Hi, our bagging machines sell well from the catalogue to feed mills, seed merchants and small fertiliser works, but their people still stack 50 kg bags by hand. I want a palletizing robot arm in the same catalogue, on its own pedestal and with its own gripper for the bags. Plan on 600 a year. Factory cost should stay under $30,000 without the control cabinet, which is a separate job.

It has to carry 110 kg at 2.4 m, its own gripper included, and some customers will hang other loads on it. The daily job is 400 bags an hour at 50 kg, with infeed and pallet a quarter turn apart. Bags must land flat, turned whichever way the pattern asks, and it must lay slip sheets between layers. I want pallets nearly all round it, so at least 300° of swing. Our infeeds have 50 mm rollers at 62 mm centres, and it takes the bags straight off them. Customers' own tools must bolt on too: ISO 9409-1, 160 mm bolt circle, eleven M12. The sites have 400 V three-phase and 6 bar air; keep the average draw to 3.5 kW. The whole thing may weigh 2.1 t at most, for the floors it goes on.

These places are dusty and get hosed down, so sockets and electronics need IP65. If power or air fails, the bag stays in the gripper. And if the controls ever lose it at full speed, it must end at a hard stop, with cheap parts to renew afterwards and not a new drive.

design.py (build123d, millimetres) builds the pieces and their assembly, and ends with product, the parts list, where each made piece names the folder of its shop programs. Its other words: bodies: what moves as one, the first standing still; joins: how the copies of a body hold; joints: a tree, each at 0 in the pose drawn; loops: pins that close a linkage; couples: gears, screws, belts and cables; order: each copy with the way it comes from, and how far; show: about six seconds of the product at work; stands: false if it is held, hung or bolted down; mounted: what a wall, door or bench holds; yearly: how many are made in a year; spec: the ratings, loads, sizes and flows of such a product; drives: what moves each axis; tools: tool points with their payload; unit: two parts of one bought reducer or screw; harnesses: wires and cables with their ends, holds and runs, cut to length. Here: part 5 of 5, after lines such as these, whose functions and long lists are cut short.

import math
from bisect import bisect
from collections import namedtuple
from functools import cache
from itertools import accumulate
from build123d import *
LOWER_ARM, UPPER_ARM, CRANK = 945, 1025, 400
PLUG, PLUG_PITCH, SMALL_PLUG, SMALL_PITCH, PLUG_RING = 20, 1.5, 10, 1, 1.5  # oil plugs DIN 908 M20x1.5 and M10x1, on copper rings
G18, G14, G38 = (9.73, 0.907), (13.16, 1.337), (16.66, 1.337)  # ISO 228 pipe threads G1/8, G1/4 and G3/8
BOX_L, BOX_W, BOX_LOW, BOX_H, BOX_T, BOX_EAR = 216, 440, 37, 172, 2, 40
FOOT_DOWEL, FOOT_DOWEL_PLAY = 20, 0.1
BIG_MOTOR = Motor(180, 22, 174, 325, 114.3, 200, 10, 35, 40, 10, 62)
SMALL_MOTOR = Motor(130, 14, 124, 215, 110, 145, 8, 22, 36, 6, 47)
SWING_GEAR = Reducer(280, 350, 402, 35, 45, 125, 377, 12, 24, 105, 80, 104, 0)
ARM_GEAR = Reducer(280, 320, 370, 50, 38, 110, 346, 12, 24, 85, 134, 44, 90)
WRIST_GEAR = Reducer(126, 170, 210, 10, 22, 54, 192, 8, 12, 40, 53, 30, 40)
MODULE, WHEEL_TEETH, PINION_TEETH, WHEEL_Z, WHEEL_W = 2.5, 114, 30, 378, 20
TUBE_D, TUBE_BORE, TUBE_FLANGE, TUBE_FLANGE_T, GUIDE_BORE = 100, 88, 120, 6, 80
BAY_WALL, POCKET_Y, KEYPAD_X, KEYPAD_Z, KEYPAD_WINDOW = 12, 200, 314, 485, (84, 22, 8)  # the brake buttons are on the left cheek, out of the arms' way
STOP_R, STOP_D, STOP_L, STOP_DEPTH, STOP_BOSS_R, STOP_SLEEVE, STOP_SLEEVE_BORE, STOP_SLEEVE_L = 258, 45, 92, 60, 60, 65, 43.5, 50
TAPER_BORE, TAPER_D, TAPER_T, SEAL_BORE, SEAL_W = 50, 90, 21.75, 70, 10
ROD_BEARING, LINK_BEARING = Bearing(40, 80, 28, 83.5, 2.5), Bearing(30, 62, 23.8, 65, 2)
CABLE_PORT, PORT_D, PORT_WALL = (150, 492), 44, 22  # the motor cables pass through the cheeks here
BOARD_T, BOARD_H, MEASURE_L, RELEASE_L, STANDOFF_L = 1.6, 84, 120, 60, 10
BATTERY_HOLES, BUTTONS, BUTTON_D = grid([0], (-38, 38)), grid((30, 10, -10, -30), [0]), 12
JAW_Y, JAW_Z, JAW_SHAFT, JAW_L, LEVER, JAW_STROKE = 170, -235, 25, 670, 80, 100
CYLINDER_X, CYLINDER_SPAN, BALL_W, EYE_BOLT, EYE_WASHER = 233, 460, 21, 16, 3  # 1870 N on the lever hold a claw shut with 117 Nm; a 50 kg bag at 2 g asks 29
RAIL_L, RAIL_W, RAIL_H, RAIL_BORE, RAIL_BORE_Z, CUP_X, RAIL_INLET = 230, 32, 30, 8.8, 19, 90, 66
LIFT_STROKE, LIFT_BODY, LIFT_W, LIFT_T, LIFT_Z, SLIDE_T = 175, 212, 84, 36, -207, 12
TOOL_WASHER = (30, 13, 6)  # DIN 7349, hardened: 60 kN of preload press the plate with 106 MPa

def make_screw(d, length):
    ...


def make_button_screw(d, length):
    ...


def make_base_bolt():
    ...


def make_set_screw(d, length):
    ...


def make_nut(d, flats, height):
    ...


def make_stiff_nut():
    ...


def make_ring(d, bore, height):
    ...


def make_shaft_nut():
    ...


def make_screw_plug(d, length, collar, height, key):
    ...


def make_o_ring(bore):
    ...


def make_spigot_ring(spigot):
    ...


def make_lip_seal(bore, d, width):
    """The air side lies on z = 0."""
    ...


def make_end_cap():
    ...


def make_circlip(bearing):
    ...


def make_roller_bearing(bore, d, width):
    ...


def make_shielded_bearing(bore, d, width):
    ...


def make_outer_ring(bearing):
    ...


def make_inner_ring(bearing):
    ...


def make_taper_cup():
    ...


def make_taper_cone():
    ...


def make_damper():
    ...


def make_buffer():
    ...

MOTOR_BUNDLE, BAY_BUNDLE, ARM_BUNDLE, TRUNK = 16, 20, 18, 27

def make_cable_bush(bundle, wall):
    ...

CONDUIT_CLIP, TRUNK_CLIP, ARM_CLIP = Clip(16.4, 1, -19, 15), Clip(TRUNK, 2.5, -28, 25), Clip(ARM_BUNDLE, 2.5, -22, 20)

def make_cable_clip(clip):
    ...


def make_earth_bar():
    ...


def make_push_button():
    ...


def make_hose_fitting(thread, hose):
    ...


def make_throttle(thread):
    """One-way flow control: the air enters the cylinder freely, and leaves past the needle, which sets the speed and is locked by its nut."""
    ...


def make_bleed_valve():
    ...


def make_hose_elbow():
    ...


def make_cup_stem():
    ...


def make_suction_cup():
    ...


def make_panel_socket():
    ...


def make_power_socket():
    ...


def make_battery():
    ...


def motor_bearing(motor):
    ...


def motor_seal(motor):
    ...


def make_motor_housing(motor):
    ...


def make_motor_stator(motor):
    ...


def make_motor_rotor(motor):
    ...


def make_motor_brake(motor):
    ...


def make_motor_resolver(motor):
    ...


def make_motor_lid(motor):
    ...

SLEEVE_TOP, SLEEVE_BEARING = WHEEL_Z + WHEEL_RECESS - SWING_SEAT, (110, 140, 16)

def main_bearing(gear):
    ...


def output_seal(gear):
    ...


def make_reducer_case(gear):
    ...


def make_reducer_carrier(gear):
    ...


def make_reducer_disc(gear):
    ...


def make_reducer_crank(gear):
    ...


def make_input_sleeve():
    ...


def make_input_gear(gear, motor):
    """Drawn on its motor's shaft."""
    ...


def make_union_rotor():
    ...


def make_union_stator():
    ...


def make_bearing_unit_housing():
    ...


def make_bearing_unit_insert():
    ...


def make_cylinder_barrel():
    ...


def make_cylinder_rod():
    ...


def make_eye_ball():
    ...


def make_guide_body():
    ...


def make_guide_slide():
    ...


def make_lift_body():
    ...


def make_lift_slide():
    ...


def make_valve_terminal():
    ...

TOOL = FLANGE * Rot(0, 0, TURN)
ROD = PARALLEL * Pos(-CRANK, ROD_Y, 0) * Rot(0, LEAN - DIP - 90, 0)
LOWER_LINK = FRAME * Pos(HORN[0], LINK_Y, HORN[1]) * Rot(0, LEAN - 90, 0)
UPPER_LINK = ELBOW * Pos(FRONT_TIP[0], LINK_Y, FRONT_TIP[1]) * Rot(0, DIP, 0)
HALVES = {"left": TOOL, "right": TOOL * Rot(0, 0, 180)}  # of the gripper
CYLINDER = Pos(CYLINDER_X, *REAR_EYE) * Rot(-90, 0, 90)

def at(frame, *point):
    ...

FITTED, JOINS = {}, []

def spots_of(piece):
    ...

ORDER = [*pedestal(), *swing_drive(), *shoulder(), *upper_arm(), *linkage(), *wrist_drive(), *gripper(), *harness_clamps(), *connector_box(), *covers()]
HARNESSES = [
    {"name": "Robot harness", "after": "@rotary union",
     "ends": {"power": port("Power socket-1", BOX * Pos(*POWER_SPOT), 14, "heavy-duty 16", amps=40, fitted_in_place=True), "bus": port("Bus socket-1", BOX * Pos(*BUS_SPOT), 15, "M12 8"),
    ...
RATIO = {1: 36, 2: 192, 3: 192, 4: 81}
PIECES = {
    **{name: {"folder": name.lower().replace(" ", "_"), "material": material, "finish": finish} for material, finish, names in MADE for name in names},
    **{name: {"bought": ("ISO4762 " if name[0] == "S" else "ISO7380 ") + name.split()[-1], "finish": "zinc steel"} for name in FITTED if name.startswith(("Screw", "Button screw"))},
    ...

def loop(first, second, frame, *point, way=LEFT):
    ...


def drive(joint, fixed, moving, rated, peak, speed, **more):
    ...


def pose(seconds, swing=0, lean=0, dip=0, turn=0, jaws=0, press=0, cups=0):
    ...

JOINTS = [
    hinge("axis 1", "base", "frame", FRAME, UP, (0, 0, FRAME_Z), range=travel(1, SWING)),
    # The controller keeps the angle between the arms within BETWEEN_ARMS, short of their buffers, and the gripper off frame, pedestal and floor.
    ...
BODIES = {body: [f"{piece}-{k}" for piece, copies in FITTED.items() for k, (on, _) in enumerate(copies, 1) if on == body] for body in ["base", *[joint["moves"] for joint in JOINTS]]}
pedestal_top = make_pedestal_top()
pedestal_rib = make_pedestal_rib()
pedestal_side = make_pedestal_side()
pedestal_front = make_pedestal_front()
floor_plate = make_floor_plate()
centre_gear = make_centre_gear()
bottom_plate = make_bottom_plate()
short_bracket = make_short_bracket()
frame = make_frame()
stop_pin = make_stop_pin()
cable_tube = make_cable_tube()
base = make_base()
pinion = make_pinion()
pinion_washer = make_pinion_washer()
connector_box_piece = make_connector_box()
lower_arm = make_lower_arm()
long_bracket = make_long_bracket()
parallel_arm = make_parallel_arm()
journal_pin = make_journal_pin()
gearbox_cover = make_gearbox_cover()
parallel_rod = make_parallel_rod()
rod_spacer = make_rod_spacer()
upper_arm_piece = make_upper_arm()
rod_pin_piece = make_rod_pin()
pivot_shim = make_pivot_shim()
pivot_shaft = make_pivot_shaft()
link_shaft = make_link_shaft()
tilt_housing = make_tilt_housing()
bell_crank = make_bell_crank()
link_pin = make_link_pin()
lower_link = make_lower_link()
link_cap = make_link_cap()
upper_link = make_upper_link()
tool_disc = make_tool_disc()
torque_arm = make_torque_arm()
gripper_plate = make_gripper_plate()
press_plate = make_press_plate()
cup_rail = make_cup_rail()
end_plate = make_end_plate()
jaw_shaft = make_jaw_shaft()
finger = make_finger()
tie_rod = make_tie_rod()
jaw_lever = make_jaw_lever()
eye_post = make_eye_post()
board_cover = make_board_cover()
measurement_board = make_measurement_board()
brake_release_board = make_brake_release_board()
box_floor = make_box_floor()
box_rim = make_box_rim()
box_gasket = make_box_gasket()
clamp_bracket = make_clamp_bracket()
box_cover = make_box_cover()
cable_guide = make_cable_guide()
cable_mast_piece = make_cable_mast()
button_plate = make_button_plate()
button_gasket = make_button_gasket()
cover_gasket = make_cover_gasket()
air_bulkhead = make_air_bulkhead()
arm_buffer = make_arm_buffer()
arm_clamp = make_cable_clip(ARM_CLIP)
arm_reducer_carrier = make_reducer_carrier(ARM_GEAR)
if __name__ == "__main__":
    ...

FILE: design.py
    arm_reducer_case = make_reducer_case(ARM_GEAR)
    arm_reducer_crank = make_reducer_crank(ARM_GEAR)
    arm_reducer_disc = make_reducer_disc(ARM_GEAR)
    arm_reducer_input_gear = make_input_gear(ARM_GEAR, BIG_MOTOR)
    arm_reducer_main_bearing = make_roller_bearing(*main_bearing(ARM_GEAR))
    arm_reducer_oil_seal = make_lip_seal(*output_seal(ARM_GEAR))
    base_bolt = make_base_bolt()
    battery = make_battery()
    bay_grommet = make_cable_bush(BAY_BUNDLE, BAY_WALL)
    bearing_unit_housing = make_bearing_unit_housing()
    bearing_unit_insert = make_bearing_unit_insert()
    bleed_valve = make_bleed_valve()
    box_grommet = make_cable_bush(TRUNK, BOX_T)
    brake_button = make_push_button()
    brake_button_nut = make_nut(BUTTON_D, 14, 3)
    buffer = make_buffer()
    bus_socket = make_panel_socket()
    button_screw_m6x12 = make_button_screw(6, 12)
    button_screw_m6x16 = make_button_screw(6, 16)
    button_screw_m8x12 = make_button_screw(8, 12)
    cable_bush = make_cable_bush(MOTOR_BUNDLE, PORT_WALL)
    cable_clip = make_cable_clip(CONDUIT_CLIP)
    circlip_62 = make_circlip(LINK_BEARING)
    circlip_80 = make_circlip(ROD_BEARING)
    claw_throttle = make_throttle(G38)
    cover_dowel = make_ring(8, 0, 24)
    damper = make_damper()
    dowel = make_ring(FOOT_DOWEL, 0, 40)
    earth_bar = make_earth_bar()
    earth_screw = make_screw(6, 20)
    earth_stud = make_button_screw(6, 16)
    end_cap = make_end_cap()
    hose_elbow = make_hose_elbow()
    throttle = make_throttle(G18)
    hose_fitting_8 = make_hose_fitting(G14, 8)
    jaw_cylinder_ball = make_eye_ball()
    jaw_cylinder_barrel = make_cylinder_barrel()
    jaw_cylinder_rod = make_cylinder_rod()
    lift_cylinder_body = make_lift_body()
    lift_cylinder_slide = make_lift_slide()
    link_bearing_inner_ring = make_inner_ring(LINK_BEARING)
    link_bearing_outer_ring = make_outer_ring(LINK_BEARING)
    lock_nut_m16 = make_nut(16, 19, 2.8)
    motor_bearing_piece = make_shielded_bearing(*motor_bearing(BIG_MOTOR))
    motor_brake = make_motor_brake(BIG_MOTOR)
    motor_housing = make_motor_housing(BIG_MOTOR)
    motor_lid = make_motor_lid(BIG_MOTOR)
    motor_resolver = make_motor_resolver(BIG_MOTOR)
    motor_rotor = make_motor_rotor(BIG_MOTOR)
    motor_shaft_seal = make_lip_seal(*motor_seal(BIG_MOTOR))
    motor_stator = make_motor_stator(BIG_MOTOR)
    nut_m4 = make_nut(4, 7, 3.2)
    nut_m6 = make_nut(6, 10, 5.2)
    o_ring_102 = make_spigot_ring(SMALL_MOTOR.spigot)
    o_ring_107 = make_o_ring(107)
    o_ring_106 = make_spigot_ring(BIG_MOTOR.spigot)
    o_ring_137 = make_o_ring(137)
    o_ring_160 = make_spigot_ring(WRIST_GEAR.body)
    o_ring_305 = make_spigot_ring(ARM_GEAR.body)
    o_ring_335 = make_spigot_ring(SWING_GEAR.body)
    o_ring_379 = make_o_ring(379)
    oil_plug = make_screw_plug(PLUG, 14, 25, 4, 10)
    pivot_seal = make_lip_seal(SEAL_BORE, TAPER_D, SEAL_W)
    power_socket = make_power_socket()
    press_cylinder_body = make_guide_body()
    press_cylinder_slide = make_guide_slide()
    rail_plug = make_screw_plug(G18[0], 8, 14, 3, 5)
    rod_bearing_inner_ring = make_inner_ring(ROD_BEARING)
    rod_bearing_outer_ring = make_outer_ring(ROD_BEARING)
    rotary_union_rotor = make_union_rotor()
    rotary_union_stator = make_union_stator()
    screw_m10x25 = make_screw(10, 25)
    screw_m10x40 = make_screw(10, 40)
    screw_m12x110 = make_screw(12, 110)
    screw_m12x140 = make_screw(12, 140)
    screw_m12x60 = make_screw(12, 60)
    screw_m12x70 = make_screw(12, 70)
    screw_m12x80 = make_screw(12, 80)
    screw_m16x100 = make_screw(16, 100)
    screw_m16x55 = make_screw(16, 55)
    screw_m16x70 = make_screw(16, 70)
    screw_m3x6 = make_screw(3, 6)
    screw_m4x12 = make_screw(4, 12)
    screw_m5x20 = make_screw(5, 20)
    screw_m5x40 = make_screw(5, 40)
    screw_m5x50 = make_screw(5, 50)
    screw_m6x16 = make_screw(6, 16)
    screw_m6x20 = make_screw(6, 20)
    screw_m6x30 = make_screw(6, 30)
    screw_m6x35 = make_screw(6, 35)
    screw_m8x16 = make_screw(8, 16)
    screw_m8x20 = make_screw(8, 20)
    screw_m8x25 = make_screw(8, 25)
    screw_m8x30 = make_screw(8, 30)
    screw_m8x35 = make_screw(8, 35)
    screw_m8x40 = make_screw(8, 40)
    sealing_ring = make_ring(24, 20.2, PLUG_RING)
    set_screw = make_set_screw(6, 5)
    shaft_nut = make_shaft_nut()
    small_oil_plug = make_screw_plug(SMALL_PLUG, 8, 14, 3, 5)
    small_sealing_ring = make_ring(13.5, 10.2, PLUG_RING)
    standoff = make_ring(4.2, 3, STANDOFF_L)
    stiff_nut_m16 = make_stiff_nut()
    screw_m8x55 = make_screw(8, 55)
    stop_sleeve = make_ring(STOP_SLEEVE, STOP_SLEEVE_BORE, STOP_SLEEVE_L)
    suction_cup = make_suction_cup()
    suction_cup_stem = make_cup_stem()
    swing_reducer_carrier = make_reducer_carrier(SWING_GEAR)
    swing_reducer_case = make_reducer_case(SWING_GEAR)
    swing_reducer_crank = make_reducer_crank(SWING_GEAR)
    swing_reducer_disc = make_reducer_disc(SWING_GEAR)
    swing_reducer_input_bearing = make_roller_bearing(*SLEEVE_BEARING)
    swing_reducer_input_sleeve = make_input_sleeve()
    swing_reducer_main_bearing = make_roller_bearing(*main_bearing(SWING_GEAR))
    swing_reducer_oil_seal = make_lip_seal(*output_seal(SWING_GEAR))
    taper_bearing_cone = make_taper_cone()
    taper_bearing_cup = make_taper_cup()
    thread_cap = make_screw_plug(20, 10, 26, 3, 8)
    tool_socket = make_panel_socket()
    trunk_clamp = make_cable_clip(TRUNK_CLIP)
    tube_seal = make_lip_seal(TUBE_D, 120, 12)
    valve_terminal = make_valve_terminal()
    washer_m12 = make_ring(*TOOL_WASHER)
    washer_m16 = make_ring(30, 17, EYE_WASHER)
    washer_m24 = make_ring(44, 25, 4)
    wrist_motor_bearing = make_shielded_bearing(*motor_bearing(SMALL_MOTOR))
    wrist_motor_brake = make_motor_brake(SMALL_MOTOR)
    wrist_motor_housing = make_motor_housing(SMALL_MOTOR)
    wrist_motor_lid = make_motor_lid(SMALL_MOTOR)
    wrist_motor_resolver = make_motor_resolver(SMALL_MOTOR)
    wrist_motor_rotor = make_motor_rotor(SMALL_MOTOR)
    wrist_motor_shaft_seal = make_lip_seal(*motor_seal(SMALL_MOTOR))
    wrist_motor_stator = make_motor_stator(SMALL_MOTOR)
    wrist_reducer_carrier = make_reducer_carrier(WRIST_GEAR)
    wrist_reducer_case = make_reducer_case(WRIST_GEAR)
    wrist_reducer_crank = make_reducer_crank(WRIST_GEAR)
    wrist_reducer_disc = make_reducer_disc(WRIST_GEAR)
    wrist_reducer_input_gear = make_input_gear(WRIST_GEAR, SMALL_MOTOR)
    wrist_reducer_main_bearing = make_roller_bearing(*main_bearing(WRIST_GEAR))
    wrist_reducer_oil_seal = make_lip_seal(*output_seal(WRIST_GEAR))
    assembly = Compound(children=[
        *[place * pedestal_top for place in spots_of("Pedestal top")],  # Pedestal top
        *[place * pedestal_rib for place in spots_of("Pedestal rib")],  # Pedestal rib
        *[place * pedestal_side for place in spots_of("Pedestal side")],  # Pedestal side
        *[place * pedestal_front for place in spots_of("Pedestal front")],  # Pedestal front
        *[place * floor_plate for place in spots_of("Floor plate")],  # Floor plate
        *[place * centre_gear for place in spots_of("Centre gear")],  # Centre gear
        *[place * bottom_plate for place in spots_of("Bottom plate")],  # Bottom plate
        *[place * short_bracket for place in spots_of("Short bracket")],  # Short bracket
        *[place * frame for place in spots_of("Frame")],  # Frame
        *[place * stop_pin for place in spots_of("Stop pin")],  # Stop pin
        *[place * cable_tube for place in spots_of("Cable tube")],  # Cable tube
        *[place * base for place in spots_of("Base")],  # Base
        *[place * pinion for place in spots_of("Pinion")],  # Pinion
        *[place * pinion_washer for place in spots_of("Pinion washer")],  # Pinion washer
        *[place * connector_box_piece for place in spots_of("Connector box")],  # Connector box
        *[place * lower_arm for place in spots_of("Lower arm")],  # Lower arm
        *[place * long_bracket for place in spots_of("Long bracket")],  # Long bracket
        *[place * parallel_arm for place in spots_of("Parallel arm")],  # Parallel arm
        *[place * journal_pin for place in spots_of("Journal pin")],  # Journal pin
        *[place * gearbox_cover for place in spots_of("Gearbox cover")],  # Gearbox cover
        *[place * parallel_rod for place in spots_of("Parallel rod")],  # Parallel rod
        *[place * rod_spacer for place in spots_of("Rod spacer")],  # Rod spacer
        *[place * upper_arm_piece for place in spots_of("Upper arm")],  # Upper arm
        *[place * rod_pin_piece for place in spots_of("Rod pin")],  # Rod pin
        *[place * pivot_shim for place in spots_of("Pivot shim")],  # Pivot shim
        *[place * pivot_shaft for place in spots_of("Pivot shaft")],  # Pivot shaft
        *[place * link_shaft for place in spots_of("Link shaft")],  # Link shaft
        *[place * tilt_housing for place in spots_of("Tilt housing")],  # Tilt housing
        *[place * bell_crank for place in spots_of("Bell crank")],  # Bell crank
        *[place * link_pin for place in spots_of("Link pin")],  # Link pin
        *[place * lower_link for place in spots_of("Lower link")],  # Lower link
        *[place * link_cap for place in spots_of("Link cap")],  # Link cap
        *[place * upper_link for place in spots_of("Upper link")],  # Upper link
        *[place * tool_disc for place in spots_of("Tool disc")],  # Tool disc
        *[place * torque_arm for place in spots_of("Torque arm")],  # Torque arm
        *[place * gripper_plate for place in spots_of("Gripper plate")],  # Gripper plate
        *[place * press_plate for place in spots_of("Press plate")],  # Press plate
        *[place * cup_rail for place in spots_of("Cup rail")],  # Cup rail
        *[place * end_plate for place in spots_of("End plate")],  # End plate
        *[place * jaw_shaft for place in spots_of("Jaw shaft")],  # Jaw shaft

        *[place * finger for place in spots_of("Finger")],  # Finger
        *[place * tie_rod for place in spots_of("Tie rod")],  # Tie rod
        *[place * jaw_lever for place in spots_of("Jaw lever")],  # Jaw lever
        *[place * eye_post for place in spots_of("Eye post")],  # Eye post
        *[place * board_cover for place in spots_of("Board cover")],  # Board cover
        *[place * measurement_board for place in spots_of("Measurement board")],  # Measurement board
        *[place * brake_release_board for place in spots_of("Brake release board")],  # Brake release board
        *[place * box_floor for place in spots_of("Box floor")],  # Box floor
        *[place * box_rim for place in spots_of("Box rim")],  # Box rim
        *[place * box_gasket for place in spots_of("Box gasket")],  # Box gasket
        *[place * clamp_bracket for place in spots_of("Clamp bracket")],  # Clamp bracket
        *[place * box_cover for place in spots_of("Box cover")],  # Box cover
        *[place * cable_guide for place in spots_of("Cable guide")],  # Cable guide
        *[place * cable_mast_piece for place in spots_of("Cable mast")],  # Cable mast
        *[place * button_plate for place in spots_of("Button plate")],  # Button plate
        *[place * button_gasket for place in spots_of("Button gasket")],  # Button gasket
        *[place * cover_gasket for place in spots_of("Cover gasket")],  # Cover gasket
        *[place * air_bulkhead for place in spots_of("Air bulkhead")],  # Air bulkhead
        *[place * arm_buffer for place in spots_of("Arm buffer")],  # Arm buffer
        *[place * arm_clamp for place in spots_of("Arm clamp")],  # Arm clamp
        *[place * arm_reducer_carrier for place in spots_of("Arm reducer carrier")],  # Arm reducer carrier
        *[place * arm_reducer_case for place in spots_of("Arm reducer case")],  # Arm reducer case
        *[place * arm_reducer_crank for place in spots_of("Arm reducer crank")],  # Arm reducer crank
        *[place * arm_reducer_disc for place in spots_of("Arm reducer disc")],  # Arm reducer disc
        *[place * arm_reducer_input_gear for place in spots_of("Arm reducer input gear")],  # Arm reducer input gear
        *[place * arm_reducer_main_bearing for place in spots_of("Arm reducer main bearing")],  # Arm reducer main bearing
        *[place * arm_reducer_oil_seal for place in spots_of("Arm reducer oil seal")],  # Arm reducer oil seal
        *[place * base_bolt for place in spots_of("Base bolt")],  # Base bolt
        *[place * battery for place in spots_of("Battery")],  # Battery
        *[place * bay_grommet for place in spots_of("Bay grommet")],  # Bay grommet
        *[place * bearing_unit_housing for place in spots_of("Bearing unit housing")],  # Bearing unit housing
        *[place * bearing_unit_insert for place in spots_of("Bearing unit insert")],  # Bearing unit insert
        *[place * bleed_valve for place in spots_of("Bleed valve")],  # Bleed valve
        *[place * box_grommet for place in spots_of("Box grommet")],  # Box grommet
        *[place * brake_button for place in spots_of("Brake button")],  # Brake button
        *[place * brake_button_nut for place in spots_of("Brake button nut")],  # Brake button nut
        *[place * buffer for place in spots_of("Buffer")],  # Buffer
        *[place * bus_socket for place in spots_of("Bus socket")],  # Bus socket
        *[place * button_screw_m6x12 for place in spots_of("Button screw M6x12")],  # Button screw M6x12
        *[place * button_screw_m6x16 for place in spots_of("Button screw M6x16")],  # Button screw M6x16
        *[place * button_screw_m8x12 for place in spots_of("Button screw M8x12")],  # Button screw M8x12
        *[place * cable_bush for place in spots_of("Cable bush")],  # Cable bush
        *[place * cable_clip for place in spots_of("Cable clip")],  # Cable clip
        *[place * circlip_62 for place in spots_of("Circlip 62")],  # Circlip 62
        *[place * circlip_80 for place in spots_of("Circlip 80")],  # Circlip 80
        *[place * claw_throttle for place in spots_of("Claw throttle")],  # Claw throttle
        *[place * cover_dowel for place in spots_of("Cover dowel")],  # Cover dowel
        *[place * damper for place in spots_of("Damper")],  # Damper
        *[place * dowel for place in spots_of("Dowel")],  # Dowel
        *[place * earth_bar for place in spots_of("Earth bar")],  # Earth bar
        *[place * earth_screw for place in spots_of("Earth screw")],  # Earth screw
        *[place * earth_stud for place in spots_of("Earth stud")],  # Earth stud
        *[place * end_cap for place in spots_of("End cap")],  # End cap
        *[place * hose_elbow for place in spots_of("Hose elbow")],  # Hose elbow
        *[place * throttle for place in spots_of("Throttle")],  # Throttle
        *[place * hose_fitting_8 for place in spots_of("Hose fitting 8")],  # Hose fitting 8
        *[place * jaw_cylinder_ball for place in spots_of("Jaw cylinder ball")],  # Jaw cylinder ball
        *[place * jaw_cylinder_barrel for place in spots_of("Jaw cylinder barrel")],  # Jaw cylinder barrel
        *[place * jaw_cylinder_rod for place in spots_of("Jaw cylinder rod")],  # Jaw cylinder rod
        *[place * lift_cylinder_body for place in spots_of("Lift cylinder body")],  # Lift cylinder body
        *[place * lift_cylinder_slide for place in spots_of("Lift cylinder slide")],  # Lift cylinder slide
        *[place * link_bearing_inner_ring for place in spots_of("Link bearing inner ring")],  # Link bearing inner ring
        *[place * link_bearing_outer_ring for place in spots_of("Link bearing outer ring")],  # Link bearing outer ring
        *[place * lock_nut_m16 for place in spots_of("Lock nut M16")],  # Lock nut M16
        *[place * motor_bearing_piece for place in spots_of("Motor bearing")],  # Motor bearing
        *[place * motor_brake for place in spots_of("Motor brake")],  # Motor brake
        *[place * motor_housing for place in spots_of("Motor housing")],  # Motor housing
        *[place * motor_lid for place in spots_of("Motor lid")],  # Motor lid
        *[place * motor_resolver for place in spots_of("Motor resolver")],  # Motor resolver
        *[place * motor_rotor for place in spots_of("Motor rotor")],  # Motor rotor
        *[place * motor_shaft_seal for place in spots_of("Motor shaft seal")],  # Motor shaft seal
        *[place * motor_stator for place in spots_of("Motor stator")],  # Motor stator
        *[place * nut_m4 for place in spots_of("Nut M4")],  # Nut M4
        *[place * nut_m6 for place in spots_of("Nut M6")],  # Nut M6
        *[place * o_ring_102 for place in spots_of("O-ring 102")],  # O-ring 102
        *[place * o_ring_107 for place in spots_of("O-ring 107")],  # O-ring 107
        *[place * o_ring_106 for place in spots_of("O-ring 106")],  # O-ring 106
        *[place * o_ring_137 for place in spots_of("O-ring 137")],  # O-ring 137
        *[place * o_ring_160 for place in spots_of("O-ring 160")],  # O-ring 160
        *[place * o_ring_305 for place in spots_of("O-ring 305")],  # O-ring 305
        *[place * o_ring_335 for place in spots_of("O-ring 335")],  # O-ring 335
        *[place * o_ring_379 for place in spots_of("O-ring 379")],  # O-ring 379
        *[place * oil_plug for place in spots_of("Oil plug")],  # Oil plug
        *[place * pivot_seal for place in spots_of("Pivot seal")],  # Pivot seal
        *[place * power_socket for place in spots_of("Power socket")],  # Power socket
        *[place * press_cylinder_body for place in spots_of("Press cylinder body")],  # Press cylinder body
        *[place * press_cylinder_slide for place in spots_of("Press cylinder slide")],  # Press cylinder slide
        *[place * rail_plug for place in spots_of("Rail plug")],  # Rail plug
        *[place * rod_bearing_inner_ring for place in spots_of("Rod bearing inner ring")],  # Rod bearing inner ring
        *[place * rod_bearing_outer_ring for place in spots_of("Rod bearing outer ring")],  # Rod bearing outer ring
        *[place * rotary_union_rotor for place in spots_of("Rotary union rotor")],  # Rotary union rotor
        *[place * rotary_union_stator for place in spots_of("Rotary union stator")],  # Rotary union stator
        *[place * screw_m10x25 for place in spots_of("Screw M10x25")],  # Screw M10x25
        *[place * screw_m10x40 for place in spots_of("Screw M10x40")],  # Screw M10x40
        *[place * screw_m12x110 for place in spots_of("Screw M12x110")],  # Screw M12x110
        *[place * screw_m12x140 for place in spots_of("Screw M12x140")],  # Screw M12x140
        *[place * screw_m12x60 for place in spots_of("Screw M12x60")],  # Screw M12x60
        *[place * screw_m12x70 for place in spots_of("Screw M12x70")],  # Screw M12x70
        *[place * screw_m12x80 for place in spots_of("Screw M12x80")],  # Screw M12x80
        *[place * screw_m16x100 for place in spots_of("Screw M16x100")],  # Screw M16x100
        *[place * screw_m16x55 for place in spots_of("Screw M16x55")],  # Screw M16x55
        *[place * screw_m16x70 for place in spots_of("Screw M16x70")],  # Screw M16x70
        *[place * screw_m3x6 for place in spots_of("Screw M3x6")],  # Screw M3x6
        *[place * screw_m4x12 for place in spots_of("Screw M4x12")],  # Screw M4x12
        *[place * screw_m5x20 for place in spots_of("Screw M5x20")],  # Screw M5x20
        *[place * screw_m5x40 for place in spots_of("Screw M5x40")],  # Screw M5x40
        *[place * screw_m5x50 for place in spots_of("Screw M5x50")],  # Screw M5x50
        *[place * screw_m6x16 for place in spots_of("Screw M6x16")],  # Screw M6x16
        *[place * screw_m6x20 for place in spots_of("Screw M6x20")],  # Screw M6x20
        *[place * screw_m6x30 for place in spots_of("Screw M6x30")],  # Screw M6x30
        *[place * screw_m6x35 for place in spots_of("Screw M6x35")],  # Screw M6x35
        *[place * screw_m8x16 for place in spots_of("Screw M8x16")],  # Screw M8x16
        *[place * screw_m8x20 for place in spots_of("Screw M8x20")],  # Screw M8x20
        *[place * screw_m8x25 for place in spots_of("Screw M8x25")],  # Screw M8x25
        *[place * screw_m8x30 for place in spots_of("Screw M8x30")],  # Screw M8x30
        *[place * screw_m8x35 for place in spots_of("Screw M8x35")],  # Screw M8x35
        *[place * screw_m8x40 for place in spots_of("Screw M8x40")],  # Screw M8x40
        *[place * sealing_ring for place in spots_of("Sealing ring")],  # Sealing ring
        *[place * set_screw for place in spots_of("Set screw")],  # Set screw
        *[place * shaft_nut for place in spots_of("Shaft nut")],  # Shaft nut
        *[place * small_oil_plug for place in spots_of("Small oil plug")],  # Small oil plug
        *[place * small_sealing_ring for place in spots_of("Small sealing ring")],  # Small sealing ring
        *[place * standoff for place in spots_of("Standoff")],  # Standoff
        *[place * stiff_nut_m16 for place in spots_of("Stiff nut M16")],  # Stiff nut M16
        *[place * screw_m8x55 for place in spots_of("Screw M8x55")],  # Screw M8x55
        *[place * stop_sleeve for place in spots_of("Stop sleeve")],  # Stop sleeve
        *[place * suction_cup for place in spots_of("Suction cup")],  # Suction cup
        *[place * suction_cup_stem for place in spots_of("Suction cup stem")],  # Suction cup stem
        *[place * swing_reducer_carrier for place in spots_of("Swing reducer carrier")],  # Swing reducer carrier
        *[place * swing_reducer_case for place in spots_of("Swing reducer case")],  # Swing reducer case
        *[place * swing_reducer_crank for place in spots_of("Swing reducer crank")],  # Swing reducer crank
        *[place * swing_reducer_disc for place in spots_of("Swing reducer disc")],  # Swing reducer disc
        *[place * swing_reducer_input_bearing for place in spots_of("Swing reducer input bearing")],  # Swing reducer input bearing
        *[place * swing_reducer_input_sleeve for place in spots_of("Swing reducer input sleeve")],  # Swing reducer input sleeve
        *[place * swing_reducer_main_bearing for place in spots_of("Swing reducer main bearing")],  # Swing reducer main bearing
        *[place * swing_reducer_oil_seal for place in spots_of("Swing reducer oil seal")],  # Swing reducer oil seal
        *[place * taper_bearing_cone for place in spots_of("Taper bearing cone")],  # Taper bearing cone
        *[place * taper_bearing_cup for place in spots_of("Taper bearing cup")],  # Taper bearing cup
        *[place * thread_cap for place in spots_of("Thread cap")],  # Thread cap
        *[place * tool_socket for place in spots_of("Tool socket")],  # Tool socket
        *[place * trunk_clamp for place in spots_of("Trunk clamp")],  # Trunk clamp
        *[place * tube_seal for place in spots_of("Tube seal")],  # Tube seal
        *[place * valve_terminal for place in spots_of("Valve terminal")],  # Valve terminal
        *[place * washer_m12 for place in spots_of("Washer M12")],  # Washer M12
        *[place * washer_m16 for place in spots_of("Washer M16")],  # Washer M16
        *[place * washer_m24 for place in spots_of("Washer M24")],  # Washer M24
        *[place * wrist_motor_bearing for place in spots_of("Wrist motor bearing")],  # Wrist motor bearing
        *[place * wrist_motor_brake for place in spots_of("Wrist motor brake")],  # Wrist motor brake
        *[place * wrist_motor_housing for place in spots_of("Wrist motor housing")],  # Wrist motor housing
        *[place * wrist_motor_lid for place in spots_of("Wrist motor lid")],  # Wrist motor lid
        *[place * wrist_motor_resolver for place in spots_of("Wrist motor resolver")],  # Wrist motor resolver
        *[place * wrist_motor_rotor for place in spots_of("Wrist motor rotor")],  # Wrist motor rotor
        *[place * wrist_motor_shaft_seal for place in spots_of("Wrist motor shaft seal")],  # Wrist motor shaft seal
        *[place * wrist_motor_stator for place in spots_of("Wrist motor stator")],  # Wrist motor stator
        *[place * wrist_reducer_carrier for place in spots_of("Wrist reducer carrier")],  # Wrist reducer carrier
        *[place * wrist_reducer_case for place in spots_of("Wrist reducer case")],  # Wrist reducer case
        *[place * wrist_reducer_crank for place in spots_of("Wrist reducer crank")],  # Wrist reducer crank
        *[place * wrist_reducer_disc for place in spots_of("Wrist reducer disc")],  # Wrist reducer disc
        *[place * wrist_reducer_input_gear for place in spots_of("Wrist reducer input gear")],  # Wrist reducer input gear
        *[place * wrist_reducer_main_bearing for place in spots_of("Wrist reducer main bearing")],  # Wrist reducer main bearing
        *[place * wrist_reducer_oil_seal for place in spots_of("Wrist reducer oil seal")],  # Wrist reducer oil seal
    ])

product = {
    "name": "Four-axis bag palletizing robot on its pedestal",
    "yearly": 600,
    "pieces": PIECES, "bodies": BODIES, "joins": JOINS, "joints": JOINTS,
    "loops": [loop("parallel rod", "upper arm", ROD, LOWER_ARM, 0, 0), loop("lower link", "bell crank", LOWER_LINK, LOWER_ARM, 0, 0), loop("upper link", "tilt housing", UPPER_LINK, UPPER_ARM, 0, 0),
              *[loop(name + " piston", name + " jaw", half * CYLINDER, 0, 0, CYLINDER_SPAN) for name, half in HALVES.items()]],
    "couples": [{"follows": "centre gear", "drive": "axis 1", "ratio": -RATIO[1], "between": ["Swing reducer input sleeve-1", "Swing reducer crank-1"], "unit": True},
                {"follows": "rotor 1", "drive": "centre gear", "ratio": -WHEEL_TEETH / PINION_TEETH, "between": ["Pinion-1", "Centre gear-1"]},
                *[{"follows": f"rotor {axis}", "drive": f"axis {axis}", "ratio": RATIO[axis], "between": [f"{name} reducer input gear-{k}", f"{name} reducer crank-{3 * k}"], "unit": True}
                  for axis, name, k in ((2, "Arm", 1), (3, "Arm", 2), (4, "Wrist", 1))]],
    "drives": [drive("axis 1", "Motor stator-1", "Motor rotor-1", 3100, 7800, 145, brake=True), drive("axis 2", "Motor stator-2", "Motor rotor-2", 4400, 11000, 110, brake=True),
               drive("axis 3", "Motor stator-3", "Motor rotor-3", 4400, 11000, 120, brake=True), drive("axis 4", "Wrist motor stator-1", "Wrist motor rotor-1", 400, 1000, 400, brake=True),
               *[drive(name + " claw", f"Jaw cylinder barrel-{k}", f"Jaw cylinder rod-{k}", 1680, 1870, 300) for k, name in enumerate(HALVES, 1)],
               *[drive(name + " lift", f"Lift cylinder body-{k}", f"Lift cylinder slide-{k}", 141, 188, 400) for k, name in enumerate(HALVES, 1)],
               drive("press", "Press cylinder body-1", "Press cylinder slide-1", 360, 483, 400)],
    "tools": [{"on": "Tool disc-1", "at": at(TOOL, 0, 0, 0), "payload_kg": 110}],
    "harnesses": HARNESSES,
    "order": ORDER,
    "show": [pose(0.5, jaws=JAW_STROKE), pose(0.6, 0, -8, -6, 0, JAW_STROKE, 0, LIFT_STROKE), pose(0.6, 0, -30, -34, 0, JAW_STROKE), pose(1.2, 85, -40, -30, 90, JAW_STROKE), pose(0.8, 85, -12, 2, 90, JAW_STROKE),
             pose(0.5, 85, -12, 2, 90, 0, 75), pose(0.7, 85, -40, -30, 90, 0, 75), pose(1.2, 0, -30, -34, 0, 0, 75), pose(0.8)],
    "stands": False, "mounted": ["Floor plate-1"],  # on eight anchors of the building, inside the cell's fence
    "spec": {"grams": 1735000,
             "volts": 400, "watts": 3500,  # the mean over a palletizing cycle
             "mates": [["Tool disc-1", "PCD 160"]],
             "flows": [{"of": "air", "bar": 0.8, "in": at(rail, -CUP_X, 0, -16), "out": at(rail, RAIL_INLET, 0, RAIL_H + 4), "bore": 3} for rail in spots_of("Cup rail")]},
}
